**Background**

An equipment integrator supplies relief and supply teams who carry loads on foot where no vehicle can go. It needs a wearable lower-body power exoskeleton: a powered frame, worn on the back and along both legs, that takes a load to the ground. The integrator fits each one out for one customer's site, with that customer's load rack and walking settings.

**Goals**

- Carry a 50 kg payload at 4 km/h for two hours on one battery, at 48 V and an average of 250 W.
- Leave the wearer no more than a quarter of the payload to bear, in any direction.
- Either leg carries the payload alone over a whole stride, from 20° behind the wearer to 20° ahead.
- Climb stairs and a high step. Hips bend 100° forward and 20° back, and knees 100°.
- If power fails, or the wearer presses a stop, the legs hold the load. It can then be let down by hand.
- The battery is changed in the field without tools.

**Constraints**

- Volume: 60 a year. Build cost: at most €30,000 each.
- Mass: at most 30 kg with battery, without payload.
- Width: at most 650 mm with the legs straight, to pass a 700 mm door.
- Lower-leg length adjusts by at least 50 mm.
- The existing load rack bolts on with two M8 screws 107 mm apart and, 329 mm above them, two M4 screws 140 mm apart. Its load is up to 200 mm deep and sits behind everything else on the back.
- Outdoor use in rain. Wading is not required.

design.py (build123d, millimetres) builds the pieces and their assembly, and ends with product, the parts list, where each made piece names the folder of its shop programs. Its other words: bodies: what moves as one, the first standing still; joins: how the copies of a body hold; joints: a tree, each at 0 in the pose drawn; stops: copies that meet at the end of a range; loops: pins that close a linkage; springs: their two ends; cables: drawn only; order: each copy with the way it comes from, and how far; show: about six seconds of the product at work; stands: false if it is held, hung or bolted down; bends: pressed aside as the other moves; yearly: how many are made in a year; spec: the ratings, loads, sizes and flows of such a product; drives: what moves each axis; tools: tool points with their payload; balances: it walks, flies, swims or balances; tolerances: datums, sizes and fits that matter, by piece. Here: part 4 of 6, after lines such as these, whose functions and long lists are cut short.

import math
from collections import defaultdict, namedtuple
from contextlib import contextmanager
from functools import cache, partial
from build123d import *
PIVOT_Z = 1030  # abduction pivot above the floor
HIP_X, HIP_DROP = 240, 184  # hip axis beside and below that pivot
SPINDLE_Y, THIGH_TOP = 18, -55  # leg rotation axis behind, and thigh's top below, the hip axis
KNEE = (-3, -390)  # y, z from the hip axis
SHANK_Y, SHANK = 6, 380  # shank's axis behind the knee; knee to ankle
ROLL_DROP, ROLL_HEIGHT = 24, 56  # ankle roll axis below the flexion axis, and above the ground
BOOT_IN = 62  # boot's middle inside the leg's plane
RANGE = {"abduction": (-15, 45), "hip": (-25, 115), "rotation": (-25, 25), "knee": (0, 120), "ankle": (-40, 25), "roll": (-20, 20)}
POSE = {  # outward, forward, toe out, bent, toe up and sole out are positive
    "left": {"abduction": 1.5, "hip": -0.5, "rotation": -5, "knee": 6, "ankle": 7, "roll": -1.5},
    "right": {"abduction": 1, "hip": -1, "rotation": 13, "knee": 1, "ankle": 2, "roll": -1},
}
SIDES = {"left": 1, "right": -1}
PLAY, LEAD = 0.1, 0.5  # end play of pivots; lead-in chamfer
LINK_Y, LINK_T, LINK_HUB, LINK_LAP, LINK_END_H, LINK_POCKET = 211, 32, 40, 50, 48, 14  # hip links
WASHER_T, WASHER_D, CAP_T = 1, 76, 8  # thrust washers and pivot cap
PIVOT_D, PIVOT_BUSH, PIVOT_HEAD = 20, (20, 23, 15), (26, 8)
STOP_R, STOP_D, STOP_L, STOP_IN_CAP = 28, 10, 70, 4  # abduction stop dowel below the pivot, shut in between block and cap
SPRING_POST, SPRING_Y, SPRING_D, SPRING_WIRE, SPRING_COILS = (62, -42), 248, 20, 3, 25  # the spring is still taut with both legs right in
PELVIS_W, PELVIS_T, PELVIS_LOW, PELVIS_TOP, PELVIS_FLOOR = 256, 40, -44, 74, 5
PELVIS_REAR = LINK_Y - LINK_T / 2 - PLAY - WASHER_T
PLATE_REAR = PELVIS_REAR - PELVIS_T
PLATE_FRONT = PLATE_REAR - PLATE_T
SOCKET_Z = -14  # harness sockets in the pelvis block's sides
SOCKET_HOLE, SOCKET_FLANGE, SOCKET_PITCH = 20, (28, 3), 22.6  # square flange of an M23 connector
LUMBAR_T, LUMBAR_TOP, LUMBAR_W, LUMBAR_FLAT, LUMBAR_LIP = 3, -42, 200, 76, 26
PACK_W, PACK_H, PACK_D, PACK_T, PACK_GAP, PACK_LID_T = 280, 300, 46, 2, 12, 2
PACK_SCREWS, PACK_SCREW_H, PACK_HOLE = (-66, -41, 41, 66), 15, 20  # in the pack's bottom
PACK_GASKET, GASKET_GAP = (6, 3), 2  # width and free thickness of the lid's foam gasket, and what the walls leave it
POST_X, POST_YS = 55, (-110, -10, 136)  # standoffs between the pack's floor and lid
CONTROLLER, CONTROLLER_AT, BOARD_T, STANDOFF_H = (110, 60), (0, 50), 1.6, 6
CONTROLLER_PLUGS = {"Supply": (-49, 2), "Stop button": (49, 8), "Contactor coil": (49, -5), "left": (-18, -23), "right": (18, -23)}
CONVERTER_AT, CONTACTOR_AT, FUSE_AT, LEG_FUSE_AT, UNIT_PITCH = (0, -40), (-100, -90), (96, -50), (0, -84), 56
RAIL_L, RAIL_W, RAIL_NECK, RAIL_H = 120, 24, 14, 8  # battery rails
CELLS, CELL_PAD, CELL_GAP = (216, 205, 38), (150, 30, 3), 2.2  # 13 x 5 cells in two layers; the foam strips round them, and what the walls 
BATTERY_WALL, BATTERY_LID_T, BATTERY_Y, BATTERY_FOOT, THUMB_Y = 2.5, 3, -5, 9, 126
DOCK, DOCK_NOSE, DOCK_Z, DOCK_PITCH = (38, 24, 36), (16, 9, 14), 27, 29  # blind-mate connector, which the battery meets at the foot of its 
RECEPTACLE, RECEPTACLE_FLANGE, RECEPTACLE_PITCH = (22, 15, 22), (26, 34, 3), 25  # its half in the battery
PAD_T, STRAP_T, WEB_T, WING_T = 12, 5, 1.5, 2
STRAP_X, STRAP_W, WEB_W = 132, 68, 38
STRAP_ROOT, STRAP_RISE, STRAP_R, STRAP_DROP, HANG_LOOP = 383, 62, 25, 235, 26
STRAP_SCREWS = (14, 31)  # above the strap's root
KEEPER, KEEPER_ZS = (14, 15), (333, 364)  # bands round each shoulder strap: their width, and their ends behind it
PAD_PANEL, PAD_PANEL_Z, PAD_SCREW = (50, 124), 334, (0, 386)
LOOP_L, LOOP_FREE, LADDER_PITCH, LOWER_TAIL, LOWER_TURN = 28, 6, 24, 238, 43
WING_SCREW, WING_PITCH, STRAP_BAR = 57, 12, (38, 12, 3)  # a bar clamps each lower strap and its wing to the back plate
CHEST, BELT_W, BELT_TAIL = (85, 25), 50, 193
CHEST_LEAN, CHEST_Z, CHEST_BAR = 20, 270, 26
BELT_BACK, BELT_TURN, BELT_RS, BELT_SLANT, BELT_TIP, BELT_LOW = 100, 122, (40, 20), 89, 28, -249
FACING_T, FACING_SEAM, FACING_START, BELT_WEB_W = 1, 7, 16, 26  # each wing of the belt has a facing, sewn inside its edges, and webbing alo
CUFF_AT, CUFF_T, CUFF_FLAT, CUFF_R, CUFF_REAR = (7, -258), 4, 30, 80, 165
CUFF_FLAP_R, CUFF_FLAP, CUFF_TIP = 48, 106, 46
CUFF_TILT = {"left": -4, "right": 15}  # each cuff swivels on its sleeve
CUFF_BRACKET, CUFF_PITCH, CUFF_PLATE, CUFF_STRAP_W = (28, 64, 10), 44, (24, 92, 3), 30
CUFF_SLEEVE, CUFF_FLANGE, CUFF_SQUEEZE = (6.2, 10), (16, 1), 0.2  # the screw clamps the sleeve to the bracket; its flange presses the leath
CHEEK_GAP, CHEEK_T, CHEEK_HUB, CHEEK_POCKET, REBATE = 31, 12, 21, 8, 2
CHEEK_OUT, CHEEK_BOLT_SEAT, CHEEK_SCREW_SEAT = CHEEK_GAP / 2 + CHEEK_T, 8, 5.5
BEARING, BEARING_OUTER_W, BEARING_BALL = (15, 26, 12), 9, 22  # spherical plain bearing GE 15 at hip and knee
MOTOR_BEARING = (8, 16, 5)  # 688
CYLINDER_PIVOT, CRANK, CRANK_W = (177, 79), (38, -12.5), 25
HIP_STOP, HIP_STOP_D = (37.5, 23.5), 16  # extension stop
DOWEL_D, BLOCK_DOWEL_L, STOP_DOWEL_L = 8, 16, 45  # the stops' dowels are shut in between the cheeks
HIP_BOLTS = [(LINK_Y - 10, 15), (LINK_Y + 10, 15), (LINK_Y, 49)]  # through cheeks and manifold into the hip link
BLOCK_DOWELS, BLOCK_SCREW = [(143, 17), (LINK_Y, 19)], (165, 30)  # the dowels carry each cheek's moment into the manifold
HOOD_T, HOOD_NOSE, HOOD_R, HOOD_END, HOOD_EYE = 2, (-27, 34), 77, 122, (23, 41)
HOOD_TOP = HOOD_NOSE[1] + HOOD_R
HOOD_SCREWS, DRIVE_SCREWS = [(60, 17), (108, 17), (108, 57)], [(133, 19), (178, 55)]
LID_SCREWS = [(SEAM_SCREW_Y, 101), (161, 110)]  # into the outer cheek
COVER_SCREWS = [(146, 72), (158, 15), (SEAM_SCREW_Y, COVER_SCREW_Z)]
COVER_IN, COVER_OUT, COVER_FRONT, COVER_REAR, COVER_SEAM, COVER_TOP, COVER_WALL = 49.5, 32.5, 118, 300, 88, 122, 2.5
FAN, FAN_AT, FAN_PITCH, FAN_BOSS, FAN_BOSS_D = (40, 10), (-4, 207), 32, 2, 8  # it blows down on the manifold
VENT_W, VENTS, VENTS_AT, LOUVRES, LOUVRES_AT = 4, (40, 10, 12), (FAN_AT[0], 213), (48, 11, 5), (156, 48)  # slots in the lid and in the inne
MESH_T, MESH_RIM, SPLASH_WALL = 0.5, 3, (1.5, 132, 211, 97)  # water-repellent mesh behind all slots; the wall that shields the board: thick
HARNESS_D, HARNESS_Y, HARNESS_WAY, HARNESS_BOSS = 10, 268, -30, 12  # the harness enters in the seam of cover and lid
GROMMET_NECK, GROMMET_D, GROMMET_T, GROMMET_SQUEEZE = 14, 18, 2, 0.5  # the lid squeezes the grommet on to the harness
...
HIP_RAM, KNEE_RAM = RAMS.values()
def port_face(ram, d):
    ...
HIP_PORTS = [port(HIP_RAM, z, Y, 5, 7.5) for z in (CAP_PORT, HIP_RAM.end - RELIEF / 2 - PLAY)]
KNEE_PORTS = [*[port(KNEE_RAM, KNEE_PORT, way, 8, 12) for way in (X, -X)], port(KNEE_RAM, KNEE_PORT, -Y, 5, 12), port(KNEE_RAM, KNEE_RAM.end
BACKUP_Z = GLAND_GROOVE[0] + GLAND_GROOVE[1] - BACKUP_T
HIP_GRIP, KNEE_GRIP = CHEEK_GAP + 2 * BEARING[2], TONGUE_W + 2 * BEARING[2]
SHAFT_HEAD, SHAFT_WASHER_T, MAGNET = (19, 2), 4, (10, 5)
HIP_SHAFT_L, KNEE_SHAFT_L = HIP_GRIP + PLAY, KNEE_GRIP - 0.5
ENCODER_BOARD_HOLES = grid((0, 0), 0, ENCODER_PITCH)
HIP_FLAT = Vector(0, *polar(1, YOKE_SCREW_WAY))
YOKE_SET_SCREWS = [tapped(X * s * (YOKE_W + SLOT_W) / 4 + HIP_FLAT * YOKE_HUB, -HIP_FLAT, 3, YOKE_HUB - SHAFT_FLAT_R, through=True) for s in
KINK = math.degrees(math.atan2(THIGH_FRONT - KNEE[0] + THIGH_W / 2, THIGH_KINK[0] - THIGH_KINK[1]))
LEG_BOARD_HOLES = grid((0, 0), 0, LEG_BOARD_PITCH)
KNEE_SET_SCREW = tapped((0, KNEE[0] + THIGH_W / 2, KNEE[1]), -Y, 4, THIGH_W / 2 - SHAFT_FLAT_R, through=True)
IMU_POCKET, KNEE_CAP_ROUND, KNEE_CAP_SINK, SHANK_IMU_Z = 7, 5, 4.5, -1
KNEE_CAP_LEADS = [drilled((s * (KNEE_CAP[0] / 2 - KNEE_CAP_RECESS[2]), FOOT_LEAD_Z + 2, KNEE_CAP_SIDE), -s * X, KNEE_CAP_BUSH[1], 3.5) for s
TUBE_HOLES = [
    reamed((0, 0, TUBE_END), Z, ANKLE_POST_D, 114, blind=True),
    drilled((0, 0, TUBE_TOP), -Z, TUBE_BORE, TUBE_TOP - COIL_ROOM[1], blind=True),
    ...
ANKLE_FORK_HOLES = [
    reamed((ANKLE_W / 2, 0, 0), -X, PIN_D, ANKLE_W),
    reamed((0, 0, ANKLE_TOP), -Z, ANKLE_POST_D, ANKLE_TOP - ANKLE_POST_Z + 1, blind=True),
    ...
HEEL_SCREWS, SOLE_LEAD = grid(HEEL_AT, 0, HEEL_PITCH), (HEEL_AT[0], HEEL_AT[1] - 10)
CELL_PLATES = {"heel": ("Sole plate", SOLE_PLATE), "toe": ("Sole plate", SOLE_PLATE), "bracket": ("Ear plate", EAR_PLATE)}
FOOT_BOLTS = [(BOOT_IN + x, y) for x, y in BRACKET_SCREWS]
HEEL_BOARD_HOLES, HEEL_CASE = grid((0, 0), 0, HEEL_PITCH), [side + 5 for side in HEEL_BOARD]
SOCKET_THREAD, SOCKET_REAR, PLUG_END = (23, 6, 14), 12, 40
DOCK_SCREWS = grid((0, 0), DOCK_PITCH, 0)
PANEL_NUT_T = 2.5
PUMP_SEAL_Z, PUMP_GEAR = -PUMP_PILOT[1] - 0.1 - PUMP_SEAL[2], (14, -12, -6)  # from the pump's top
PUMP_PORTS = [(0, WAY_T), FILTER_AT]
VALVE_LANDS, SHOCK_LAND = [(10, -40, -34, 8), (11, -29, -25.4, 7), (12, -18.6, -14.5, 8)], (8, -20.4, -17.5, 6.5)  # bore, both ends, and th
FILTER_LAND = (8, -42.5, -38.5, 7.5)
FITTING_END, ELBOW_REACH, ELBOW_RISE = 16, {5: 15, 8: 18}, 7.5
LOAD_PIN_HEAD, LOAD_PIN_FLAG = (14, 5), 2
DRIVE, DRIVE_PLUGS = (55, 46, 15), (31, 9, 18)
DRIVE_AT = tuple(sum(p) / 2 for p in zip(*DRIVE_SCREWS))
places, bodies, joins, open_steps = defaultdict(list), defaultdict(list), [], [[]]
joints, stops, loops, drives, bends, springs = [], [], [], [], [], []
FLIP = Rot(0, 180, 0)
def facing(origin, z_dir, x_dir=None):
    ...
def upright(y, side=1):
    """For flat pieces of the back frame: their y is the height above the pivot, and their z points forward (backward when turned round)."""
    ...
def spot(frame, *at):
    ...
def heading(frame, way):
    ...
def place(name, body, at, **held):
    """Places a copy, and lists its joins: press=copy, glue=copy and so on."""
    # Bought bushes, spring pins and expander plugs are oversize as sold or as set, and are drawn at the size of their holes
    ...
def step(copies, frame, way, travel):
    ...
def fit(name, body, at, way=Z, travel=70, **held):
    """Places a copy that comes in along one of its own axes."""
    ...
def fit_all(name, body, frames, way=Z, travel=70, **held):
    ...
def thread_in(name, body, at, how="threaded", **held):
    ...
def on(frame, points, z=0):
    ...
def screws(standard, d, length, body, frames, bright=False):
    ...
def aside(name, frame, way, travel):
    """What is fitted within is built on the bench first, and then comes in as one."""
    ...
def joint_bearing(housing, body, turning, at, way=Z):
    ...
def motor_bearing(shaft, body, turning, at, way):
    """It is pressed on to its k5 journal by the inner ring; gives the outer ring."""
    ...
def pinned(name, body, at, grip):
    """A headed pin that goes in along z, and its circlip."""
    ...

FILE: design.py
def pin_bush(body, eye, at):
    return fit("Pin bush", body, at * Pos(0, 0, -PIN_BUSH[2] / 2), travel=40, press=eye)


def socket(at):
    fit("Socket", "back", at, travel=20)
    screws("ISO7380", 3, 8, "back", on(at, SOCKET_SCREWS, SOCKET_FLANGE[1]))


def back_frame():
    rear, front = upright(PLATE_REAR), upright(PLATE_FRONT)
    block = fit("Pelvis block", "back", upright(PELVIS_REAR))
    fit("Pivot shaft", "back", upright(PLATE_REAR, -1), -Z, 100, press=block)
    dowel = fit("Abduction stop dowel", "back", upright(PELVIS_REAR) * Pos(0, -STOP_R, STOP_IN_BLOCK - STOP_L), -Z, 60, press=block)
    for s in SIDES.values():  # they go in with their leads, while the wiring room is open
        socket(pelvis_socket(s))
    fit("Pelvis plate", "back", rear)
    screws("ISO7380", 5, 12, "back", on(front, PLATE_SCREWS))
    plate = fit("Back plate", "back", rear)
    screws("ISO7380", 5, 12, "back", on(front, SPINE_SCREWS), bright=True)
    fit("Thrust washer", "back", upright(PELVIS_REAR + WASHER_T), -Z)
    hooks = []
    for (name, s), washer_y in zip(SIDES.items(), (LINK_Y + WASHER_T / 2, LINK_Y + LINK_T / 2 + PLAY + WASHER_T)):
        body, swing = f"{name} hip", FRAMES[name]["swing"]
        at = swing * facing((0, LINK_Y, 0), -s * Y, s * X)
        with aside(f"{name} link", swing, Y, 70):
            link = fit("Hip link", body, at)
            fit("Pivot bush", body, at * Pos(0, 0, LINK_T / 2 - PIVOT_BUSH[2] - 0.2), press=link)
            fit("Spring anchor", body, swing * facing((s * SPRING_POST[0], LINK_Y + LINK_T / 2, SPRING_POST[1]), Y))
        fit("Thrust washer", "back", upright(washer_y), -Z)
        hooks.append([body, spot(swing, s * SPRING_POST[0], SPRING_Y, SPRING_POST[1])])
        stops.extend({"joint": f"{name} abduction", "at": limit, "between": [link, dowel]} for limit in travel_of(name, "abduction"))
    cap = upright(PLATE_REAR + PIVOT_L, -1)
    fit("Pivot cap", "back", cap)
    screws("ISO10642", 8, 20, "back", [cap * Pos(0, 0, CAP_T)])
    left, right = (Vector(at) for _, at in hooks)
    spring = fit("Abduction spring", "left hip", facing((left + right) / 2, -Y, left - right), -Z, 30)
    springs.append({"copy": spring, "from": hooks[0], "to": hooks[1]})
    for s in SIDES.values():
        fit("Plug", "back", pelvis_socket(s), travel=20)
    return plate


def pelvis_socket(s):
    return facing((s * PELVIS_W / 2, PELVIS_REAR - PELVIS_T / 2, PIVOT_Z + SOCKET_Z), s * X, Y)


PACK = upright(PLATE_REAR + PACK_GAP, -1) * Pos(0, PACK_Z, 0)
PACK_LID = PACK * Pos(0, 0, PACK_D + PACK_LID_T)
BATTERY_AT = PACK_LID * Pos(0, BATTERY_Y, 0)


def pack():
    lower, upper = POSTS[:4], POSTS[4:]
    fit_all("Pack spacer", "back", on(PACK, upper, -PACK_GAP))
    with aside("pack", PACK, Z, 80):
        case = fit("Pack case", "back", PACK)
        corners = [Pos(i * PACK_FLOOR[0] / 2, j * PACK_FLOOR[1] / 2) * Rot(0, 0, 90 * k) for k, (i, j) in enumerate(((1, 1), (-1, 1), (-1, -1), (1, -1)))]
        fit_all("Pack corner seal", "back", [PACK * at for at in corners], travel=50, glue=case)
        fit_all("Board standoff", "back", on(PACK, PACK_STANDOFFS), -Z, 20, press=case)
        fit_all("Pack post", "back", on(PACK, POSTS, PACK_T))
        screws("ISO7380", 5, 12, "back", [at * FLIP for at in on(PACK, lower)])
    screws("ISO7380", 5, 25, "back", on(upright(PLATE_FRONT), SPACER_SCREWS))
    screws("ISO7380", 5, 12, "back", [PACK * facing((x, PACK_T - PACK_H / 2, PACK_SCREW_H), Y) for x in PACK_SCREWS])
    fit("Pack cable bush", "back", PACK * facing((0, PACK_T - PACK_H / 2 - PACK_BUSH[2], PACK_SCREW_H), Y), travel=22, glue=case)
    board = PACK * Pos(*CONTROLLER_AT, STANDOFF_H)
    fit("Controller board", "back", board)
    screws("ISO7380", 3, 6, "back", on(board, CONTROLLER_HOLES, BOARD_T))
    for name, centre, turn in (("Converter", CONVERTER_AT, 90), ("Contactor", CONTACTOR_AT, 0), ("Fuse holder", FUSE_AT, 0), ("Leg fuse holder", LEG_FUSE_AT, 90)):
        at = PACK * Pos(*centre, STANDOFF_H) * Rot(0, 0, turn)
        fit(name, "back", at)
        screws("ISO7380", 3, 8, "back", on(at, grid((0, 0), 0, UNIT_PITCH), 3))
    for name, y in SWITCHES.items():
        at = PACK * facing((PACK_W / 2, y, SWITCH_H), X)
        fit(name, "back", at, travel=40)
        fit("Panel nut", "back", at * Pos(0, 0, -PACK_T - PANEL_NUT_T), -Z, 26)
    dock = PACK_LID * Pos(*DOCK_AT)
    with aside("pack lid", PACK, Z, 70):
        lid = fit("Pack lid", "back", PACK * Pos(0, 0, PACK_D))
        fit("Clinch nut", "back", PACK * Pos(0, THUMB_Y, PACK_D) * FLIP, travel=10, press=lid)
        fit("Battery dock", "back", dock, travel=20)
        screws("ISO7380", 3, 8, "back", [at * FLIP for at in on(dock, DOCK_SCREWS, -PACK_LID_T)])
        fit("Pack gasket", "back", PACK * Pos(0, 0, PACK_D - PACK_GASKET[1]), -Z, 20, glue=lid)
    screws("ISO7380", 5, 12, "back", on(PACK_LID, upper))
    fit_all("Battery rail", "back", on(PACK_LID, both_sides([(POST_X, RAIL_Y)])))
    screws("ISO10642", 5, 20, "back", on(PACK_LID, lower, RAIL_H))
    with aside("battery", PACK, Y, 0):
        battery()
    open_steps[-1][-1] = {"put": ["@battery"], "path": [[0, 0, BATTERY[1] / 2 + SLOT_TOP + 2], [0, 40, 0]]}  # slides down its rails, on to the dock
    fit("Thumb screw", "back", PACK_LID * Pos(0, THUMB_Y, BATTERY_FLOOR), travel=25)


def battery():
    box, face = fit("Battery case", "back", BATTERY_AT), BATTERY_AT * RECEPTACLE_FACE.location
    fit("Battery receptacle", "back", face, travel=30)
    screws("TAPPING", 2.9, 9.5, "back", on(face, RECEPTACLE_SCREWS, RECEPTACLE_FLANGE[2]))
    block = BATTERY_AT * Pos(CELLS_X, 0, CELLS_TOP - CELLS[2])
    floor = fit_all("Cell pad", "back", on(block, grid((0, 0), 0, 0.7 * CELLS[1]), -CELL_PAD[2]), glue=box)
    with aside("padded cells", block, Z, 60):
        cells = fit("Cell block", "back", block, glue=floor)
        for k in range(4):
            fit("Cell pad", "back", block * Rot(0, 0, 90 * k) * facing((CELLS[k % 2] / 2, 0, CELLS[2] / 2), X, Y), travel=10, glue=cells)
    fit("Battery gasket", "back", BATTERY_AT * Pos(0, 0, CELLS_TOP), travel=20, glue=box)
    fit("Battery lid", "back", BATTERY_AT * Pos(0, 0, BATTERY_TOP))
    screws("TAPPING", 2.9, 9.5, "back", on(BATTERY_AT, BATTERY_SCREWS, BATTERY_TOP + BATTERY_LID_T))


def washered(length, frames, bright=False):
    fit_all("Strap washer", "back", frames, travel=10)
    screws("ISO7380", 4, length, "back", [at * Pos(0, 0, 0.8) for at in frames], bright)


def hanging(x, y, z, lean):
    """For webbing that hangs down from there, in front of y, and leans toward +x."""
    return facing((x, y, PIVOT_Z + z), -Y, (*polar(1, 90 - lean)[:1], 0, -polar(1, lean)[0]))


def harness(plate):
    # The lower straps and the belt straps are each one length of webbing that runs through its buckle, which grips it; pulling the free end shortens it
    pad = fit("Back pad", "back", upright(PLATE_FRONT), glue=plate)
    fit("Pad spacer", "back", upright(PLATE_FRONT) * Pos(*PAD_SCREW))
    fit("Pad panel", "back", upright(PLATE_FRONT - PAD_T) * Pos(0, PAD_PANEL_Z), glue=pad)
    washered(20, on(upright(PLATE_FRONT - PAD_T - WING_T), [PAD_SCREW]), bright=True)
    with aside("belt", upright(PLATE_FRONT), Z, 70):
        belt = fit("Waist belt", "back", upright(PLATE_FRONT))
        for name, s in SIDES.items():
            wing = facing((s * BELT_BACK, PLATE_FRONT, PIVOT_Z), -Y, s * X) * about((0, 0, BELT_RS[0] + STRAP_T), Rot(0, -FACING_TURN, 0))
            cloth = fit(f"Belt facing {name}", "back", wing * Pos(0, 0, -FACING_T), X - Z, 40, sew=belt)
            fit(f"Belt webbing {name}", "back", wing * Pos(0, 0, -FACING_T - WEB_T), X - Z, 40, sew=cloth)
    fit("Lumbar panel", "back", facing((0, PLATE_FRONT - STRAP_T, PIVOT_Z + LUMBAR_TOP), -Y, -Z), travel=30)
    screws("ISO7380", 4, 12, "back", on(upright(PLATE_FRONT - STRAP_T - LUMBAR_T), LUMBAR_SCREWS))
    face = STRAP_T / 2 + WEB_T
    buckle = [place(name, "back", facing((0, BELT_FRONT, PIVOT_Z + BELT_LOW), -Y, s * X)) for name, s in (("Belt buckle plug", 1), ("Belt buckle socket", -1))]
    step(buckle, Location(), -Y, 30)
    for (name, s), clip in zip(SIDES.items(), ("Chest buckle plug", "Chest buckle socket")):
        x = s * STRAP_X
        thread_in(f"Belt strap {name}", "back", facing((s * (BUCKLE_BAR + LOOP_L), BELT_FRONT + face, PIVOT_Z + BELT_LOW), -Y, -s * X), sew=belt)
        with aside(f"shoulder strap {s:+}", Location(), Z, 330):
            strap = fit("Shoulder strap", "back", facing((x, PLATE_REAR + STRAP_T, PIVOT_Z + STRAP_ROOT), -Y, Z))
            webbing_at = facing((x, PLATE_REAR + STRAP_T + WEB_T, PIVOT_Z + STRAP_ROOT), -Y, Z)
            web = fit("Shoulder webbing", "back", webbing_at, X, 330, sew=strap)
        washered(12, [webbing_at * Pos(h, 0, 0) * FLIP for h in STRAP_SCREWS])
        for z in KEEPER_ZS:
            thread_in("Strap keeper", "back", facing((x + STRAP_W / 2 - KEEPER[1], STRAP_Y + STRAP_T / 2 + FACING_T, PIVOT_Z + z), -Y, X), sew=strap)
        lock = fit("Ladder lock", "back", upright(STRAP_Y) * Pos(x, LADDER_Z, 0), travel=20)
        thread_in("Webbing loop", "back", facing((x, STRAP_Y - face, PIVOT_Z + LADDER_Z + LOOP_L), Y, -Z), sew=[strap, lock])
        wing = fit("Strap wing", "back", upright(PLATE_FRONT - WING_T * (s < 0), s), s * Z, 20)
        thread_in("Lower strap", "back", facing((x, STRAP_Y - face, PIVOT_Z + LADDER_Z - LADDER_PITCH - LOWER_TAIL), Y, Z), sew=wing)
        bar = upright(PLATE_FRONT - WING_T - WEB_T) * Pos(x, WING_SCREW, 0)
        fit("Strap bar", "back", bar, travel=10)
        screws("ISO7380", 4, 12, "back", on(bar, BAR_HOLES, STRAP_BAR[2]))
        chest = hanging(x - s * 6, STRAP_Y - face, CHEST_Z, -s * CHEST_LEAN)
        catch = fit(clip, "back", chest * Pos(CHEST[0] + CHEST_BAR, 0, face) * Rot(0, 0, 180), travel=20)
        thread_in("Chest strap", "back", chest, sew=[web, catch])


# ---------------------------------------------------------------- Legs
def about(at, turn):
    return Pos(*at) * turn * Pos(-Vector(at))

def leg_frames(s, pose):
    """Each link's frame in that pose. The wearer's left is +x in all of them."""
    swing = Pos(0, 0, PIVOT_Z) * Rot(0, -s * pose["abduction"], 0)
    hip = swing * Pos(s * HIP_X, 0, -HIP_DROP)
    yoke = hip * Rot(-pose["hip"], 0, 0)
    thigh = yoke * about((0, SPINDLE_Y, 0), Rot(0, 0, s * pose["rotation"]))
    shank = thigh * Pos(0, *KNEE) * Rot(pose["knee"], 0, 0)
    ankle = shank * Pos(0, SHANK_Y, -SHANK)
    cross = ankle * Rot(-pose["ankle"], 0, 0)
    foot = cross * Pos(0, 0, -ROLL_DROP) * Rot(0, -s * pose["roll"], 0)
    frames = {"swing": swing, "hip": hip, "yoke": yoke, "thigh": thigh, "shank": shank, "ankle": ankle, "cross": cross, "foot": foot, "sole": foot * Pos(-s * BOOT_IN, 0, -ROLL_HEIGHT)}
    for name, fixed, top, moving, bottom, offset in (("hip", hip, CYLINDER_PIVOT, yoke, CRANK, 0), ("knee", thigh, THIGH_LUG, shank, KNEE_LUG, EYE_L - STEM_END)):
        line = (fixed.inverse() * moving * Pos(0, *bottom)).position - Vector(0, *top)
        frames[f"{name} barrel"] = fixed * facing((0, *top), line, X) * Pos(0, 0, offset)
        frames[f"{name} reach"] = line.length - offset
    return frames


FRAMES = {name: leg_frames(s, POSE[name]) for name, s in SIDES.items()}


def travel_of(name, axis):
    return [limit - POSE[name][axis] for limit in RANGE[axis]]


def across(s, x, y=0, z=0, way=0):
    """On a face at x on the side s, looking out of it; its own x points along way in the side view."""
    return facing((s * x, y, z), s * X, (0, *polar(1, way)))


def bushed_eye(name, label, body, at, **held):
    with aside(label, at, Z, 30):
        block = fit(name, body, at, **held)
        pin_bush(body, block, at * across(1, 0))
    return block


def ram_piece(kind, piece):
    return f"Hip {piece.lower()}" if kind == "hip" else piece


def cylinder(name, kind):
    """Builds the hip or knee cylinder with its rod where the pose puts it, and lists its joints and its drive."""
    frames, label, ram = FRAMES[name], f"{name} {kind}", RAMS[kind]
    at, reach, fixed, moving = frames[f"{kind} barrel"], frames[f"{kind} reach"], f"{label} barrel", f"{label} rod"
    own = partial(ram_piece, kind)
    low, mouth = at * Pos(0, 0, reach - EYE_L - ram.rod_l - PISTON_L), at * Pos(0, 0, ram.end + MOUTH_L - GLAND_L)
    barrel = fit(f"{kind.title()} barrel", fixed, at)
    with aside(f"{label} piston", at, Z, ram.end + MOUTH_L + 10):
        fit(own("Piston rod"), moving, low * Pos(0, 0, PISTON_L))
        fit("Stud seal", moving, low * Pos(0, 0, PISTON_L - STUD_LAND[1] - STUD_RELIEF[1] / 2), -Z, 20)
        head = fit(own("Piston"), moving, low, -Z, 20)
        fit(own("Guide ring"), moving, low * Pos(0, 0, GUIDE_RING[0] + PLAY), -Z, 20)
        fit(own("Piston seal"), moving, low * Pos(0, 0, PISTON_SEAL[0] + PLAY), -Z, 20)
    fit(own("Seal retainer"), fixed, at * Pos(0, 0, ram.end), travel=130)
    with aside(f"{label} gland", at, Z, 130):
        nut = fit(own("Gland"), fixed, mouth)
        fit(own("Rod seal"), fixed, mouth * Pos(0, 0, CUP[1] + 0.6) * FLIP, travel=20)
        fit(own("Back-up ring"), fixed, mouth * Pos(0, 0, BACKUP_Z), -Z, 20)
        fit(own("Gland seal"), fixed, mouth * Pos(0, 0, (GLAND_GROOVE[0] + BACKUP_Z) / 2), -Z, 20)
        fit(own("Wiper"), fixed, mouth * Pos(0, 0, GLAND_L + GLAND_HEAD - WIPER[1]), travel=20, press=nut)
    bushed_eye("Rod eye", f"{label} rod eye", moving, at * Pos(0, 0, reach))
    carrier, driven, offset = ("hip", "yoke", 0) if kind == "hip" else ("thigh", "shank", STEM_END - EYE_L)
    reaches = [leg_frames(SIDES[name], {**POSE[name], kind: limit})[f"{kind} reach"] - reach for limit in RANGE[kind]]
    joints.append({"name": fixed, "type": "hinge", "on": f"{name} {carrier}", "moves": fixed, "at": spot(at, 0, 0, offset), "axis": heading(at, X), "holds_by": "load"})  # it swings as its rod's eye leads it
    joints.append({"name": moving, "type": "slide", "on": fixed, "moves": moving, "at": spot(at, 0, 0, ram.end), "axis": heading(at, Z), "range": sorted(round(r, 2) for r in reaches)})
    loops.append({"between": [moving, f"{name} {driven}"], "at": spot(at, 0, 0, reach), "axis": heading(at, X)})
    drives.append({"joint": moving, "by": [barrel, head], **RAM_RATINGS[kind]})
    return barrel


def port_frame(hole, x_dir=None, s=1):
    """On a hole's mouth, looking out of it; s = -1 mirrors it for the right side."""
    return facing((s * hole.at.X, hole.at.Y, hole.at.Z), (-s * hole.along.X, -hole.along.Y, -hole.along.Z), x_dir)


def valve(name, label, body, at, lands, mouth_seal):
    with aside(label, at, Z, 50):
        fit(name, body, at)
        fit(mouth_seal, body, at * Pos(0, 0, -RING_SEAT / 2), -Z, 50)
        for bore, low, high, _ in lands[::-1]:
            fit(f"Valve seal {bore}", body, at * Pos(0, 0, (low + high) / 2), -Z, 30)


def power_unit(name, s):
    hip, body, turning = FRAMES[name]["hip"], f"{name} hip", f"{name} pump"
    mouth = lambda hole, x_dir=None: hip * port_frame(hole, x_dir, s)
    block = fit(f"Manifold {name}", body, hip)
    for hole in PLUGGED:
        fit(PLUGS[hole.d][0], body, mouth(hole), travel=10, press=block)
    for kind, hole in zip(("Hip valve", "Knee valve"), VALVE_PORTS):
        valve(kind, f"{name} {kind.lower()}", body, mouth(hole), VALVE_LANDS, "Valve mouth seal")
    for kind, hole in zip(RAMS, SHOCK_PORTS):
        valve("Shock valve", f"{name} {kind} shock valve", body, mouth(hole), [SHOCK_LAND], "Shock mouth seal")
    valve("Filter", f"{name} filter", body, mouth(FILTER_PORT), [FILTER_LAND], "Filter mouth seal")
    fit("Pump sensor", body, mouth(SENSOR_PORT, Z), travel=15)
    fit("Fill coupling", body, mouth(FILL_PORT, Y), travel=15)
    fit("Knee hose fitting", body, mouth(KNEE_HOSE_PORT, Y), travel=15)
    fit_all("Hose fitting", body, [mouth(hole, Y) for hole in HOSE_PORTS], travel=15)
    tank = hip * across(-s, FACE_X, *TANK_AT)
    on_tank = lambda points, z: on(tank, [(u, s * v) for u, v in points], z)
    fit_all("Port seal", body, on_tank([TANK_PORT], -RING_SEAT / 2), travel=10)
    with aside(f"{name} tank", tank, Z, 20):
        fit(f"Tank {name}", body, tank)
        fit("Tank membrane", body, tank * Pos(0, 0, TANK[2]), travel=20)
        lid = tank * Pos(0, 0, 2 * TANK[2]) * Rot(180, 0, 90 - 90 * s)
        fit("Tank lid", body, lid, -Z, 20)
        screws("ISO7380", 3, 20, body, on_tank([p for p in TANK_SCREWS if p not in TANK_MOUNTS], 2 * TANK[2]))
    screws("ISO7380", 3, 35, body, on_tank(TANK_MOUNTS, 2 * TANK[2]))
    fit("Charging valve", body, lid * port_frame(CHARGE_PORT), travel=15)
    fit_all("Port seal", body, on(hip, [(s * x, y) for x, y in PUMP_PORTS], BLOCK_TOP + RING_SEAT / 2), travel=10)
    pump = hip * Pos(0, PUMP_Y, BLOCK_TOP)
    motor = pump * Pos(0, 0, PUMP[2]) * Rot(0, 0, 90 - 90 * s)  # its lead leaves on the inner side
    case, _ = step([place(f"Pump body {name}", body, pump), place(f"Pump gear {name}", turning, motor)], pump, Z, 30)
    fit("Pump shaft seal", body, motor * Pos(0, 0, PUMP_SEAL_Z + PUMP_SEAL[2]) * FLIP, -Z, 10, press=case)
    housing = fit("Motor housing", body, motor)
    fit("Motor plug", body, motor * port_frame(MOTOR_HOUSING_HOLES[s < 0]), travel=5, press=housing)
    screws("ISO10642", 4, 30, body, on(motor, PUMP_SCREWS, MOTOR_FLOOR))
    stator = fit("Stator", body, motor * Pos(0, 0, STATOR_Z), glue=housing)
    with aside(f"{name} rotor", motor, Z, 70):
        shaft = fit("Motor shaft", turning, motor)
        lower, upper = (motor_bearing(shaft, body, turning, motor * Pos(0, 0, z), way) for z, way in ((MOTOR_FLOOR - MOTOR_BEARING[2], -Z), (TOP_BEARING_Z, Z)))
        rotor = fit("Rotor", turning, motor * Pos(0, 0, ROTOR_Z), glue=shaft)
    joins.append([lower, housing, "glue"])  # both outer rings slide into their seats with a removable anaerobic retaining compound
    fit("Motor cap", body, motor, travel=30, glue=upper)
    for hole in MOTOR_HOUSING_HOLES[-len(MOTOR_CAP_SCREWS):]:
        screws("ISO7380", 3, 6, body, [motor * port_frame(hole)])
    # Oil couples the pump to the cylinders through the valves; pump and cylinders are listed as drives of their own
    joints.append({"name": turning, "type": "hinge", "on": body, "moves": turning, "at": spot(motor, 0, 0, ROTOR_Z), "axis": heading(motor, Z)})
    drives.append({"joint": turning, "by": [stator, rotor], **PUMP_RATING})


def shaft_in(label, name, body, at, grip):
    """A joint's shaft goes in from the wearer's side."""
    with aside(f"{label} shaft", at, -Z, grip + 10):
        shaft = fit(name, body, at)
        fit("Encoder magnet", body, at * Pos(0, 0, -SHAFT_HEAD[1]), -Z, 10, glue=shaft)


def shaft_closed(body, end, holes, frame, length):
    """Set screws hold the shaft while its washer and screw close it from outside."""
    screws("ISO4026", holes[0].d, length, body, [frame * port_frame(hole) * Pos(0, 0, length - hole.depth) for hole in holes])
    fit("Shaft washer", body, end, travel=15)
    screws("ISO10642", 6, 16, body, [end * Pos(0, 0, SHAFT_WASHER_T)])


def encoder(label, body, at):
    board = at * Pos(0, 0, ENCODER_GAP + BOARD_T) * FLIP
    with aside(f"{label} encoder", at, Z, 20):
        fit("Encoder cap", body, at)
        fit("Encoder board", body, board, travel=15)
        screws("TAPPING", 2.2, 6.5, body, on(board, ENCODER_BOARD_HOLES, BOARD_T))
    screws("ISO7380", 3, 14, body, on(at, encoder_screws(0), 4))


def hip_frame(name, s):
    """Built on the bench, on its inner cheek: dowels, shaft and load pin locate each part before the next comes."""
    hip, yoke, barrel_at = (FRAMES[name][key] for key in ("hip", "yoke", "hip barrel"))
    body, turning, other = f"{name} hip", f"{name} yoke", "right" if s > 0 else "left"
    shaft = yoke * facing((-s * HIP_GRIP / 2, 0, 0), s * X, HIP_FLAT)
    block_dowels = lambda side: [hip * across(s, side * FACE_X - BLOCK_DOWEL_L / 2, *p) for p in BLOCK_DOWELS]
    block_screw = lambda side: screws("ISO4762", 6, 16, body, [hip * across(side, FACE_X + CHEEK_SCREW_SEAT, *BLOCK_SCREW)])

    def cheek(hand, side):
        with aside(f"{name} hip's {hand} cheek", hip, s * X, 70):
            plate = fit(f"Hip cheek {hand}", body, hip)
            joint_bearing(plate, body, turning, hip * across(side, (CHEEK_GAP + BEARING[2]) / 2), -Z)
            fit_all("Block dowel", body, block_dowels(side * s), -side * s * Z, 20, press=plate)
        return plate

    inner = cheek(other, -s)
    with aside(f"{name} power unit", hip, s * X, 100):
        power_unit(name, s)
    block_screw(-s)
    sleeves = []
    for stop, at in (("Hip stop", HIP_STOP), ("Flexion stop", FLEX_STOP)):
        fit("Hip stop dowel", body, hip * across(s, -STOP_DOWEL_L / 2, *at), press=inner)
        sleeves.append(fit(f"{stop} sleeve", body, hip * across(s, -YOKE_W / 2, *at)))
    shaft_in(body, "Hip shaft", turning, shaft, HIP_GRIP)
    flag = Vector(0, *COVER_SCREWS[-1]) - Vector(0, *CYLINDER_PIVOT)
    fit("Load pin", body, hip * facing((-s * CHEEK_OUT, *CYLINDER_PIVOT), -s * X, flag))
    screws("ISO7380", 4, 8, body, [hip * across(-s, CHEEK_OUT + LOAD_PIN_FLAG, *COVER_SCREWS[-1])])
    with aside(f"{name} hip drive", hip, s * X, 80):
        barrel = cylinder(name, "hip")
        for side in (1, -1):
            pin_bush(f"{name} hip barrel", barrel, barrel_at * across(side, PIN_BUSH[2] / 2))
        fit_all("Hose elbow", f"{name} hip barrel", [barrel_at * port_frame(hole, -Z) for hole in HIP_PORTS], travel=15)
        with aside(f"{name} yoke", yoke, -Z, 60):
            crank = fit("Hip yoke", turning, yoke)
            spindle = fit("Thigh spindle", turning, yoke * Pos(0, SPINDLE_Y, 0), -Z, 40, press=crank)
            fit("Spindle pin", turning, yoke * across(s, YOKE_W / 2, SPINDLE_Y, YOKE_PIN_Z), travel=40, press=crank)
        pinned("Crank pin", turning, yoke * across(-s, -CRANK_W / 2, *CRANK), CRANK_W)
    cheek(name, s)
    block_screw(s)
    shaft_closed(turning, shaft * Pos(0, 0, HIP_SHAFT_L), YOKE_SET_SCREWS, yoke, 6)
    for limit, sleeve in zip(travel_of(name, "hip"), sleeves):
        stops.append({"joint": f"{name} hip", "at": limit, "between": [crank, sleeve]})
        bends.append([sleeve, crank])
    return spindle


def hip_board_frame(name):
    return FRAMES[name]["hip"] * across(-SIDES[name], CHEEK_OUT + HIP_BOARD_SPACER, *HIP_BOARD_AT)


def hip_unit(name, s):
    hip, body, board = FRAMES[name]["hip"], f"{name} hip", hip_board_frame(name)
    with aside(f"{name} hip frame", hip, s * X, 90):
        spindle = hip_frame(name, s)
    screws("ISO4762", 6, 65, body, [hip * across(s, CHEEK_GAP / 2 + CHEEK_BOLT_SEAT, *p) for p in HIP_BOLTS])
    encoder(body, body, hip * across(-s, CHEEK_OUT, way=HIP_ENCODER_WAY))
    fit("Servo drive", body, hip * across(-s, CHEEK_OUT, *DRIVE_AT, way=90 + 90 * s), travel=20)
    screws("ISO7380", 3, 8, body, [hip * across(-s, CHEEK_OUT + 3, *p) for p in DRIVE_SCREWS])
    fit_all("Hip board spacer", body, on(board, HIP_BOARD_HOLES, -HIP_BOARD_SPACER), travel=10)
    fit("Hip board", body, board, travel=20)
    screws("ISO7380", 3, 14, body, on(board, HIP_BOARD_HOLES, BOARD_T))
    with aside(f"{name} hood", hip, Z, 130):
        top = fit("Hood top", body, hip * facing((0, HOOD_END, HOOD_TOP), -Z, -Y))
        for x, way in ((CHEEK_OUT, Z), (-CHEEK_OUT - HOOD_T, -Z)):
            fit("Hood side", body, hip * across(1, x), way, 20, weld=top)
    for side in (1, -1):
        screws("ISO7380", 4, 8, body, [hip * across(side, CHEEK_OUT + HOOD_T, *p) for p in HOOD_SCREWS])
    on_wall = lambda at, way: hip * facing((s * at.X, at.Y, at.Z), (s * way.X, way.Y, 0), Z)
    lugs, bosses = [on_wall(*lug) for lug in LID_LUGS], [hip * Pos(s * x, y, FAN_TOP) * FLIP for x, y in FAN_SCREWS]
    with aside(f"{name} cover", hip, -Z, 130):
        cover = fit(f"Hip cover {name}", body, hip)
        fit("Louvre mesh", body, hip * across(s, COVER_WALL - COVER_IN, *LOUVRES_AT), travel=20, glue=cover)
    screws("ISO7380", 4, 12, body, [hip * across(s, COVER_OUT, *p) for p in COVER_SCREWS])
    fit("Harness grommet", body, on_wall(GROMMET_AT, -HARNESS_ALONG), X, 20)
    with aside(f"{name} lid", hip, Z, 75):
        lid = fit(f"Hip lid {name}", body, hip)
        mesh = hip * Pos(s * VENTS_AT[0], VENTS_AT[1], COVER_TOP - COVER_WALL) * (Pos(0, 0, -MESH_T) if s > 0 else FLIP)
        fit("Vent mesh", body, mesh, -s * Z, 70, glue=lid)
        for at in [*[at * Pos(0, 0, -COVER_WALL) for at in lugs], *bosses]:
            fit("Threaded insert", body, at, travel=10, press=lid)  # melted in
        fan = hip * Pos(s * FAN_AT[0], FAN_AT[1], FAN_TOP - FAN[1])
        step([place("Fan frame", body, fan), place("Fan rotor", body, fan)], fan, -Z, 70)
        screws("ISO7380", 3, 14, body, [at * Pos(0, 0, FAN[1]) for at in bosses])
    screws("ISO7380", 3, 14, body, [hip * across(s, COVER_OUT, *p) for p in LID_SCREWS])
    for at in lugs:
        screws("ISO7380", 3, 6, body, [at])
    return spindle


def inertial_sensor(body, at):
    fit("Inertial sensor", body, at, travel=30)
    screws("ISO7380", 3, 6, body, on(at, grid((0, 0), 0, IMU_PITCH), 2))


def cuff(name, s):
    body, thigh = f"{name} thigh", FRAMES[name]["thigh"]
    bracket = thigh * across(-s, THIGH_W / 2, *CUFF_AT, way=-KINK)
    fit("Cuff bracket", body, bracket, travel=20)
    screws("ISO4762", 5, 12, body, [bracket * Pos(hole.at) for hole in CUFF_BRACKET_HOLES[1:]])
    at = thigh * across(-s, THIGH_W / 2 + CUFF_BRACKET[2], *CUFF_AT, way=180 + CUFF_TILT[name])
    flap = at * Pos(CUFF_FLAT / 2, 0, CUFF_FLAP_R + CUFF_T) * Rot(0, -CUFF_FLAP, 0) * Pos(CUFF_TIP, 0, -CUFF_FLAP_R - CUFF_T)
    with aside(f"{name} cuff", at, Z, 20):
        leather = fit("Thigh cuff", body, at)
        fit("Cuff plate", body, at * Pos(0, 0, CUFF_T - CUFF_SQUEEZE), travel=20)
        for rivet in on(at, CUFF_RIVETS):
            stem = fit("Rivet stem", body, rivet, -Z, 15)
            fit("Rivet cap", body, rivet * Pos(0, 0, CUFF_GRIP), travel=10, crimp=stem)
    fit("Cuff sleeve", body, at, travel=20)
    screws("ISO7380", 6, 16, body, [at * Pos(0, 0, CUFF_GRIP + CUFF_FLANGE[1])])  # with thread locker
    buckle = flap * Pos(-20, 0, 0) * Rot(180, 0, 0)
    step([place("Cam buckle", body, buckle, sew=leather), place("Cam lever", body, buckle)], buckle, Z, 20)
    thread_in("Cuff strap", body, flap * Pos(-CUFF_STRAP_LIE, 0, -WEB_T), sew=leather)


def leg_board_frame(name):
    return FRAMES[name]["thigh"] * facing((0, THIGH_POCKETS[0][0] + HEEL_SPACER, LEG_BOARD_Z), Y, -X)


def thigh_and_knee(name, s, spindle):
    thigh, shank, barrel_at = (FRAMES[name][key] for key in ("thigh", "shank", "knee barrel"))
    upper, lower, board = f"{name} thigh", f"{name} shank", leg_board_frame(name)
    with aside(upper, thigh, -Z, 100):
        link = fit("Thigh", upper, thigh)
        fit("Pivot bush", upper, thigh * Pos(0, SPINDLE_Y, THIGH_TOP - SPINDLE_BUSH_DEPTH), travel=90, press=link)
        fit("Flanged bush", upper, thigh * Pos(0, SPINDLE_Y, THIGH_TOP), press=link)
        inertial_sensor(upper, thigh * facing((0, THIGH_POCKETS[1][0], THIGH_IMU_Z), Y, X))
        fit_all("Leg board spacer", upper, on(board, LEG_BOARD_HOLES, -HEEL_SPACER), travel=30)
        fit("Leg board", upper, board, travel=30)
        fit("Leg cover", upper, board * Pos(0, 0, BOARD_T), travel=30)
        screws("ISO7380", 3, 20, upper, on(board, LEG_BOARD_HOLES, BOARD_T + LEG_COVER[1]))
        thread_in("Leg board potting", upper, board, "poured", glue=link)
    pin = fit("Twist pin", upper, thigh * across(s, -THIGH_W / 2, SPINDLE_Y + TWIST_PIN_OFF, TWIST_PIN_Z), travel=40, press=link)
    stops.extend({"joint": f"{name} rotation", "at": limit, "between": [spindle, pin]} for limit in travel_of(name, "rotation"))
    with aside(lower, shank, -Z, 70):
        fork = fit("Knee fork", lower, shank)
        for side in (1, -1):
            joint_bearing(fork, lower, upper, shank * across(side, (TONGUE_W + BEARING[2]) / 2))
        pad = fit("Knee stop pad", lower, shank * facing((0, FORK_BRIDGE, KNEE_PAD_Z), Y, X), travel=50, glue=fork)
        fit("Lead grip", lower, shank * facing((0, FORK_FRONT + 3, FOOT_LEAD_Z), Y), -Z, 15, glue=fork)
        tube = fit("Shank tube", lower, shank * Pos(0, SHANK_Y, 0), -Z, 40, press=fork)
        fit("Shank pin", lower, shank * across(s, FORK_W / 2, SHANK_Y, FORK_PIN_Z), travel=50, press=fork)
    shaft = thigh * facing((-s * KNEE_GRIP / 2, *KNEE), s * X, Y)
    shaft_in(f"{name} knee", "Knee shaft", upper, shaft, KNEE_GRIP)
    shaft_closed(upper, shaft * Pos(0, 0, KNEE_GRIP), [KNEE_SET_SCREW], thigh, 8)
    encoder(f"{name} knee", lower, shank * across(-s, FORK_W / 2, way=KNEE_ENCODER_WAY))
    at = shank * facing((0, FORK_FRONT, 0), -Y, X)
    with aside(f"{name} knee cap", at, Z, 30):
        cap = fit("Knee cap", lower, at)
        fit("Knee cap bush", lower, at * port_frame(KNEE_CAP_LEADS[s > 0]) * Pos(0, 0, -KNEE_CAP_BUSH[2]), travel=10, glue=cap)
        inertial_sensor(lower, at * Pos(0, SHANK_IMU_Z, IMU_POCKET) * FLIP)
    screws("ISO4762", 4, 20, lower, on(at, [(0, z) for z in KNEE_CAP_SCREWS], KNEE_CAP[2] - KNEE_CAP_SINK))
    stops.extend({"joint": f"{name} knee", "at": limit, "between": [stop, link]} for limit, stop in zip(travel_of(name, "knee"), (pad, fork)))
    bends.append([pad, link])
    with aside(f"{name} knee cylinder", barrel_at, -Y, 70):
        body = f"{name} knee barrel"
        barrel = cylinder(name, "knee")
        block = bushed_eye("Barrel eye", f"{name} knee barrel eye", body, barrel_at * Pos(0, 0, STEM_END - EYE_L) * FLIP, press=barrel)
        fit("Stem pin", body, barrel_at * across(1, EYE_W / 2, 0, STEM_END - STEM_SPIGOT[1] / 2), travel=25, press=block)
        outer, inner = KNEE_PORTS[:2][::s]
        fit("Knee hose elbow", body, barrel_at * port_frame(outer, Y), travel=15)
        for piece, hole in zip(("Pressure sensor", "Bleed screw", "Breather"), (inner, *KNEE_PORTS[2:])):
            fit(piece, body, barrel_at * port_frame(hole), travel=15)
    pinned("Short pin", upper, thigh * across(-s, -THIGH_W / 2, *THIGH_LUG), THIGH_W)
    pinned("Knee pin", lower, shank * across(-s, -FORK_W / 2, *KNEE_LUG), FORK_W)
    return tube

def foot_unit(name, s):
    foot, sole, body = FRAMES[name]["foot"], FRAMES[name]["sole"], f"{name} foot"
    layer = lambda z, t: sole * (Pos(0, 0, z) if s > 0 else Pos(0, 0, z + t) * FLIP)
    handed = lambda points: [(s * x, y) for x, y in points]
    under, top = OUTSOLE_T + MIDSOLE_T, OUTSOLE_T + MIDSOLE_T + FOOT_PLATE_T
    plate = fit(f"Foot plate {name}", body, sole * Pos(0, 0, under))
    fit("Sole cable bush", body, on(sole, handed([SOLE_LEAD]), under)[0], travel=10, glue=plate)
    bracket = fit("Heel bracket", body, foot)
    screws("ISO10642", 5, 16, body, [at * FLIP for at in on(sole, handed(FOOT_BOLTS), under)])  # with thread locker
    spring = fit("Roll spring", body, foot * Pos(0, 0, ROLL_SEAT), travel=40, glue=bracket)
    heel = sole * Pos(s * HEEL_AT[0], HEEL_AT[1], top)
    fit_all("Heel spacer", body, on(heel, HEEL_BOARD_HOLES), travel=10)
    fit("Heel gasket", body, heel, travel=20, glue=plate)
    fit("Heel board", body, heel * Pos(0, 0, HEEL_SPACER), travel=20)
    with aside(f"{name} heel case", heel, Z, 20):
        fit("Heel case", body, heel)
        fit("Heel grommet", body, heel * Pos(*HEEL_LEAD, HEEL_CASE_H), travel=10)
    screws("ISO7380", 3, 20, body, on(heel, HEEL_BOARD_HOLES, HEEL_CASE_H))
    boot = fit(f"Boot {name}", body, sole * Pos(0, 0, top), travel=20)
    screws("ISO7380", 5, 12, body, [at * FLIP for at in on(sole, BOOT_SCREWS, under)])
    fit("Toe filler", body, layer(under, FOOT_PLATE_T), -s * Z, 20, glue=boot)
    middle = fit("Midsole", body, layer(OUTSOLE_T, MIDSOLE_T), -s * Z, 20, glue=plate)
    with aside(f"{name} outsole", sole, -Z, 20):
        tread = fit("Outsole", body, layer(0, OUTSOLE_T), glue=middle)
        for (piece, size), at in zip(CELL_PLATES.values(), on(sole, handed(SOLE_CELLS.values()), OUTSOLE_T)):
            base = fit(piece, body, at, travel=20, glue=tread)
            fit("Load cell", body, at * Pos(0, 0, size[2]), travel=20, glue=base)
    return bracket, spring, boot


def ankle_and_foot(name, s, tube):
    shank, ankle, cross, foot = (FRAMES[name][key] for key in ("shank", "ankle", "cross", "foot"))
    body, middle = f"{name} shank", f"{name} cross"
    with aside(f"{name} ankle", ankle, -Z, 120):
        fork = fit("Ankle fork", body, ankle)
        fit("Lead grip", body, ankle * port_frame(ANKLE_FORK_HOLES[-1]) * Pos(0, 0, -LEAD_GRIP[2]), travel=15, glue=fork)
        post = fit("Ankle post", body, ankle)
        shroud = fit("Ankle shroud", body, ankle, travel=200)
        fit("Shroud wiper", body, ankle * Pos(0, 0, SHROUD_TOP[0]), travel=120)
        screws("TAPPING", 2.2, 6.5, body, on(ankle, SHROUD_SCREWS, SHROUD_TOP[0] + SHROUD_WIPER_T))
        fit("Shroud sleeve", body, ankle * facing((0, -ANKLE_DEEP / 2, ANKLE_BOLT_Z), -Y), travel=30, glue=shroud)
        screws("ISO4762", 6, 40, body, [ankle * facing((0, -ANKLE_DEEP / 2 - 4, ANKLE_BOLT_Z), -Y)])
    screws("ISO7380", 4, 5, body, [shank * Pos(0, SHANK_Y, 0) * port_frame(TUBE_HOLES[-1])])
    fit("Detent pin", body, shank * facing((0, SHANK_Y + TUBE_LOW_D / 2, LENGTH_PIN_Z), Y, X), travel=45, snap=tube)
    with aside(middle, cross, -Z, 50):
        block = fit("Ankle cross", middle, cross)
        pin_bush(middle, block, cross * across(1, 0))
        pin_bush(middle, block, cross * facing((0, 0, -ROLL_DROP), Y))
    pinned("Short pin", body, ankle * across(-s, -ANKLE_W / 2), ANKLE_W)
    with aside(f"{name} foot", foot, -Z, 130):
        bracket, spring, boot = foot_unit(name, s)
    pinned("Short pin", f"{name} foot", foot * facing((0, ANKLE_W / 2, 0), -Y, X), ANKLE_W)
    stops.extend({"joint": f"{name} {axis}", "at": limit, "between": [block, other]} for axis, other in (("ankle", fork), ("roll", bracket)) for limit in travel_of(name, axis))
    bends.extend([[spring, block], *[[boot, other] for other in (shroud, fork, post)]])


def leg(name, s):
    frames = FRAMES[name]
    for axis, carrier, moves, frame, at, way in (
        ("abduction", "back", f"{name} hip", "swing", (0, LINK_Y, 0), -s * Y),
        ("hip", f"{name} hip", f"{name} yoke", "hip", (0, 0, 0), -X),
        ("rotation", f"{name} yoke", f"{name} thigh", "yoke", (0, SPINDLE_Y, THIGH_TOP), s * Z),
        ("knee", f"{name} thigh", f"{name} shank", "shank", (0, 0, 0), X),
        ("ankle", f"{name} shank", f"{name} cross", "ankle", (0, 0, 0), -X),
        ("roll", f"{name} cross", f"{name} foot", "foot", (0, 0, 0), -s * Y),
    ):
        mover = "load" if axis in ("hip", "knee") else "hand"  # the wearer's leg moves four axes; hip and knee are moved and held by the oil that their valves shut in
        joints.append({"name": f"{name} {axis}", "type": "hinge", "on": carrier, "moves": moves, "at": spot(frames[frame], *at), "axis": heading(frames[frame], way), "range": travel_of(name, axis), "holds_by": mover})
    spindle = hip_unit(name, s)
    tube = thigh_and_knee(name, s, spindle)
    ankle_and_foot(name, s, tube)
    cuff(name, s)


# The 0.45 mL pump gives 92 bar at the motor's rated torque, 175 bar under its relief valve, and 4.3 L/min at 10,000 rpm. Each speed below is for one cylinder alone.
# The hip's 28 piston works on a lever of 31 upright, 26 at 10 degrees back, 20 at 18 and 40 at best: 177 N m rated and 337 peak upright, 114 and 217 at 18 degrees back.
# The payload behind the battery and the trunk ask 208 N m: half of each hip while both feet are down, as they are at the end of a stride, and all of one hip for the 40 % of a cycle that it stands alone.
PUMP_RATING = {"rated": 0.75, "peak": 1.75, "speed": 60000}
RAM_RATINGS = {"hip": {"rated": 5660, "peak": 10770, "speed": 116}, "knee": {"rated": 2900, "peak": 5500, "speed": 227}}
back_plate = back_frame()
for side_name, side in SIDES.items():
    leg(side_name, side)
pack()
harness(back_plate)


# ================================================================ Cables and hoses
cables = []


def run(body, frame, *points, s=1):
    """Points ((x, y, z), direction) of a cable in that frame; s = -1 mirrors them for the right side."""
    return [[body, spot(frame, s * at[0], *at[1:]), heading(frame, (s * way[0], *way[1:]))] for at, way in points]


def backward(points):
    return [[body, at, [-v for v in way]] for body, at, way in points[::-1]]


def cable(d, *runs, finish="black rubber"):
    cables.append({"d": d, "finish": finish, "through": [point for points in runs for point in points]})


EAST, WEST, NORTH, SOUTH, OUT, IN = (1, 0, 0), (-1, 0, 0), (0, 1, 0), (0, -1, 0), (0, 0, 1), (0, 0, -1)  # along a frame's x, y and z


def pack_wiring():
    inside = lambda *points: run("back", PACK, *points)
    plug = lambda name, z=15: (CONTROLLER_AT[0] + CONTROLLER_PLUGS[name][0], CONTROLLER_AT[1] + CONTROLLER_PLUGS[name][1], z)
    for colour, z in (("red", 4), ("black", -4)):  # cells to the receptacle
        start, end = (CELLS_X + CELLS[0] / 2, CELLS[1] / 2 - 12, DOCK_Z + z), (BAY_X + 4, RECEPTACLE[2] - BATTERY[1] / 2, DOCK_Z + z)
        cable(6, run("back", BATTERY_AT, (start, EAST), ((end[0], start[1] - end[0] + start[0], DOCK_Z + z), SOUTH), (end, SOUTH)), finish=f"{colour} plastic")
    dock = lambda y: ((DOCK_AT[0], DOCK_AT[1] + y, PACK_D + PACK_LID_T - SOCKET_REAR), IN)
    for d, colour, points in (
        (6, "red", [dock(4), ((99, -107, 15), (-0.35, 1, 0)), ((94, -72, 16), NORTH)]),  # dock to fuses
        (6, "black", [dock(-4), ((90, -132, 15), (-1, 0.15, 0)), ((72, -110, 16), (-0.25, 1, 0)), ((48, -86, 18), WEST), ((22, -86, 19), WEST)]),  # dock to the return stud
        (3, "black", [((12, -74, 16), NORTH), ((12, -62, 16), NORTH)]),  # return stud to converter
        (6, "red", [((90, -28, 22), NORTH), ((66, 2, 28), WEST), ((-70, 2, 28), WEST), ((-96, -26, 28), SOUTH), ((-96, -68, 28), SOUTH)]),  # 80 A fuse to contactor
        (6, "red", [((-78, -84, 26), EAST), ((-22, -84, 19), EAST)]),  # contactor to the legs' fuses
        (3, "red", [((105, -28, 16), NORTH), ((98, 12, 14), (-0.15, 1, 0)), ((94, 52, 20), NORTH), ((112, 68, 23), EAST)]),  # 5 A fuse to main switch
        (3, "red", [((112, 72, 28), WEST), ((84, 48, 30), SOUTH), ((74, -8, 16), SOUTH), ((54, -38, 20), WEST), ((23, -38, 20), WEST)]),  # main switch to converter
        (4, "black", [((-23, -38, 20), WEST), ((-56, -36, 18), (-1, 0.2, 0)), ((-80, 0, 14), NORTH), ((-76, 38, 12), (0.3, 1, 0)), (tuple(Vector(plug("Supply", 12)) - X * 4), EAST)]),  # converter to controller
        (3, "yellow", [((112, SWITCHES["Stop button"], 27), WEST), ((84, -84, 38), NORTH), ((74, 30, 41), NORTH), (plug("Stop button"), IN)]),  # stop button to controller
        (3, "yellow", [(plug("Contactor coil"), OUT), ((30, 36, 38), (-1, -0.4, 0)), ((-80, 8, 38), (-1, -0.6, 0)), ((-110, -45, 22), SOUTH), ((-110, -68, 20), SOUTH)]),  # controller to the contactor's coil
    ):
        cable(d, inside(*points), finish=f"{colour} plastic")
    for name, s in SIDES.items():  # power and signals go down through the pelvis block to each leg's socket
        pelvis = lambda x, z: run("back", upright(PELVIS_REAR), ((x, 58, PACK_SCREW_Z - z), SOUTH), ((34, 27, 16 - z), (1, -0.6, 0)), ((PELVIS_W / 2 - 26, SOCKET_Z, PELVIS_T / 2 - z), EAST), ((PELVIS_W / 2 - SOCKET_REAR, SOCKET_Z, PELVIS_T / 2 - z), EAST), s=s)
        exit_at = lambda x, z: ((-s * x, -PACK_H / 2 + 6, PACK_SCREW_H + z), SOUTH)
        cable(7.5, inside(((-s * 9, LEG_FUSE_AT[1] - 10, PACK_SCREW_H), SOUTH), exit_at(4, 0)), pelvis(4, 0))
        cable(4, inside((plug(name), OUT), ((-s * 18, 6, 40), SOUTH), ((-s * 16, -74, 36), SOUTH), ((-s * 3, -122, 22), (0, -1, -0.2)), exit_at(2.1, 5.6)), pelvis(2.1, 5.6), finish="grey plastic")


def hip_wiring(name, s):
    frames, board = FRAMES[name], hip_board_frame(name)
    hip = lambda *points: run(f"{name} hip", frames["hip"], *points, s=s)
    thigh = lambda *points: run(f"{name} thigh", frames["thigh"], *points, s=s)
    level = lambda plug: HIP_BOARD_AT[1] - s * HIP_PLUGS[plug][1]  # the board is turned over from one side to the other

    def plugged(plug, aside=0, z=BOARD_T + 2.1):
        edge, along = HIP_PLUGS[plug]
        return run(f"{name} hip", board, ((edge * HIP_BOARD[0] / 2, along + aside, z), (edge, 0, 0)))

    seam = lambda k, z=0: (tuple(HARNESS_AT + HARNESS_ALONG * k + Z * z), tuple(HARNESS_ALONG))
    cable(HARNESS_D, run("back", upright(PELVIS_REAR), ((PELVIS_W / 2 + PLUG_END, SOCKET_Z, PELVIS_T / 2), EAST), s=s),
          hip(((-44, 206, 168), NORTH), ((-68, 260, 165), (-0.68, 0.72, -0.1)), ((-113, 293, 124), IN), seam(-HARNESS_BOSS - GROMMET_T), seam(4)))  # harness
    drive_z, drive_rear, drive_front = DRIVE_AT[1] + (DRIVE[1] + DRIVE_PLUGS[1]) / 2, DRIVE_AT[0] + DRIVE_PLUGS[0] / 2, DRIVE_AT[0] - DRIVE_PLUGS[0] / 2
    cable(7, hip(seam(4, -1.5), ((-41.5, 222, 79), (0, -1, -0.7)), ((-42, 192, drive_z), SOUTH), ((-42, drive_rear, drive_z), SOUTH)))  # its power pair
    cable(4, hip(seam(4, 3), ((-43.5, 228, level("Harness")), (0.1, -1, 0))), backward(plugged("Harness")), finish="grey plastic")  # its 24 V and CAN
    way = polar(1, MOTOR_LEAD_WAYS[1])
    start = Vector(0, PUMP_Y, BLOCK_TOP + PUMP[2] + MOTOR_LEAD_Z) + Vector(way) * (MOTOR_D / 2 - 1)
    cable(6, hip((tuple(start), (*way, 0)), ((-31, 224, 88), IN), ((-35, 202, drive_z), SOUTH), ((-35, drive_rear, drive_z), SOUTH)))  # motor and Hall sensors
    over_tank = lambda x: (((x, 250, 73), NORTH), ((x, 268, 73), NORTH))
    cable(2.5, plugged("Valves", 1.4), hip(*over_tank(-40), ((-22, 289, 73), EAST), ((2, 286, 62), (0.8, -0.3, -1)), ((15.5, 279, 40), IN), ((7.4, 279, HIP_VALVE_Z + 7.4), (-1, 0, -1))))
    cable(2.5, plugged("Valves", -1.4), hip(*over_tank(-37), ((-22, 285.5, 73), EAST), ((-6, 284, 65), (0.2, 0, -1)), ((-4, 284, KNEE_VALVE_Z + 9.7), (0.4, 0, -1))))
    cable(2.5, plugged("Pump sensor"), hip(*over_tank(-34), ((-22, 282, 71.5), (1, 0.2, -0.1)), ((-2, 279.5, 65), (1, -0.1, -0.4)), ((14, 278, 57), (1, -0.1, -0.9)), ((21.5, 278, 39), IN), ((SENSOR_X, FILTER_BOSS[2] + SENSOR_L, BLOCK_MID), SOUTH)))
    cable(2, plugged("Fan"), hip(((2.5 * s - 36, 218, level("Fan") / 2 + 53), OUT), ((FAN_AT[0] - FAN[0] / 2, 214, FAN_TOP - 5), EAST)))
    head = Vector(-CHEEK_OUT - 3.4, *CYLINDER_PIVOT) + Y * LOAD_PIN_HEAD[0] / 2
    cable(2, hip((tuple(head), NORTH), ((-30.5, 206, CYLINDER_PIVOT[1]), NORTH), ((-30.5, 213, 86), OUT)), backward(plugged("Load pin", z=-2.1)))
    cable(2.5, plugged("Drive"), hip(((-39, 127, (level("Drive") + drive_z) / 2), IN), ((-38, drive_front, drive_z), NORTH)))
    lead, mouth = polar(1, HIP_ENCODER_WAY), -CHEEK_OUT - ENCODER_LEAD
    cable(2.5, hip(((mouth, *polar(12, HIP_ENCODER_WAY)), (0, *lead)), ((mouth, *polar(17, HIP_ENCODER_WAY)), (0, *lead)), ((-37, 17, 24), (0, -0.45, 0.9)), ((-33, 6, 30), (0.55, -0.83, 0)),
                   ((-22, -3, 38), (0.3, -0.2, 0.93)), ((-22, 12, 62), (0, 0.8, 0.6)), ((-21, 112, level("Encoder")), NORTH)), backward(plugged("Encoder")))  # under the hood
    top, reach = BLOCK_TOP + FITTING_END, ELBOW_REACH[5]
    elbow = lambda hole: run(f"{name} hip barrel", frames["hip barrel"], (tuple(hole.at + Y * ELBOW_RISE - Z * reach), OUT))
    cable(5, hip(((LANE_X, PORT_A, top), OUT), ((9, PORT_A - 1, 86), (-0.2, -0.1, 1)), ((3, 182, 105.5), (-0.25, -1, 0.1))), elbow(HIP_PORTS[0]))  # hoses to the hip cylinder's ends
    cable(5, hip(((LANE_X, PORT_B, top), OUT), ((11, PORT_B - 1, 84), (0, -0.1, 1)), ((12.5, 204, 103), SOUTH), ((12.5, 174, 103), SOUTH), ((10, 130, 84), (-0.15, -1, -0.65))), elbow(HIP_PORTS[1]))
    sleeve = ((2, 50, 100), SOUTH)
    cable(8, hip(((*PORT_K, top), OUT), ((-3, PORT_K[1] - 0.5, 78), (-0.15, -0.05, 1)), ((-9.5, 197, 102.5), (-0.1, -1, 0)), ((-10, 168, 104.5), SOUTH), ((-6, 116, 102), (0.1, -1, 0)), sleeve))  # hose to the knee cylinder,
    cable(11, hip(sleeve, ((11, -17, 38), (0.3, -0.3, -1)), ((29, -34, -10), (0.2, -0.3, -1))), thigh(((34, -56, -140), IN), ((27, -14, -206), (-0.1, 1, -0.3))),
          run(f"{name} knee barrel", frames["knee barrel"], ((port_face(KNEE_RAM, 8) + ELBOW_RISE, ELBOW_REACH[8], KNEE_PORT), SOUTH), s=s))  # which runs on in a guard sleeve
    cable(4, plugged("Leg"), hip(((-26, 125.5, level("Leg")), (1, -0.35, 0)), ((-16, 108, level("Leg") / 2 + 48), SOUTH), ((-10, 50, 101), SOUTH), ((-6, -19, 38), (0.1, -0.2, -1)), ((8, -44, 12), (0.5, -1, -0.5))),
          thigh(((39, -64, -28), (0.4, 0, -1)), ((46.5, -42, -64), (-0.1, 1, -0.8)), ((25, 8, -92), (-0.25, 1, -0.6)), ((18, 47, -130), (-0.4, 0.3, -1)), ((6, 43, -154), (-0.3, -1, -0.5)), ((5.6, 32, -157), (0, -1, -0.3)), leg_plug("Leg", 5.6)))  # leg cable


def leg_plug(plug, x=0):
    """In the thigh, on that plug of the leg board, going down."""
    return (x, THIGH_POCKETS[0][0] + HEEL_SPACER + BOARD_T + 5.5, LEG_BOARD_Z + LEG_PLUGS[plug]), IN
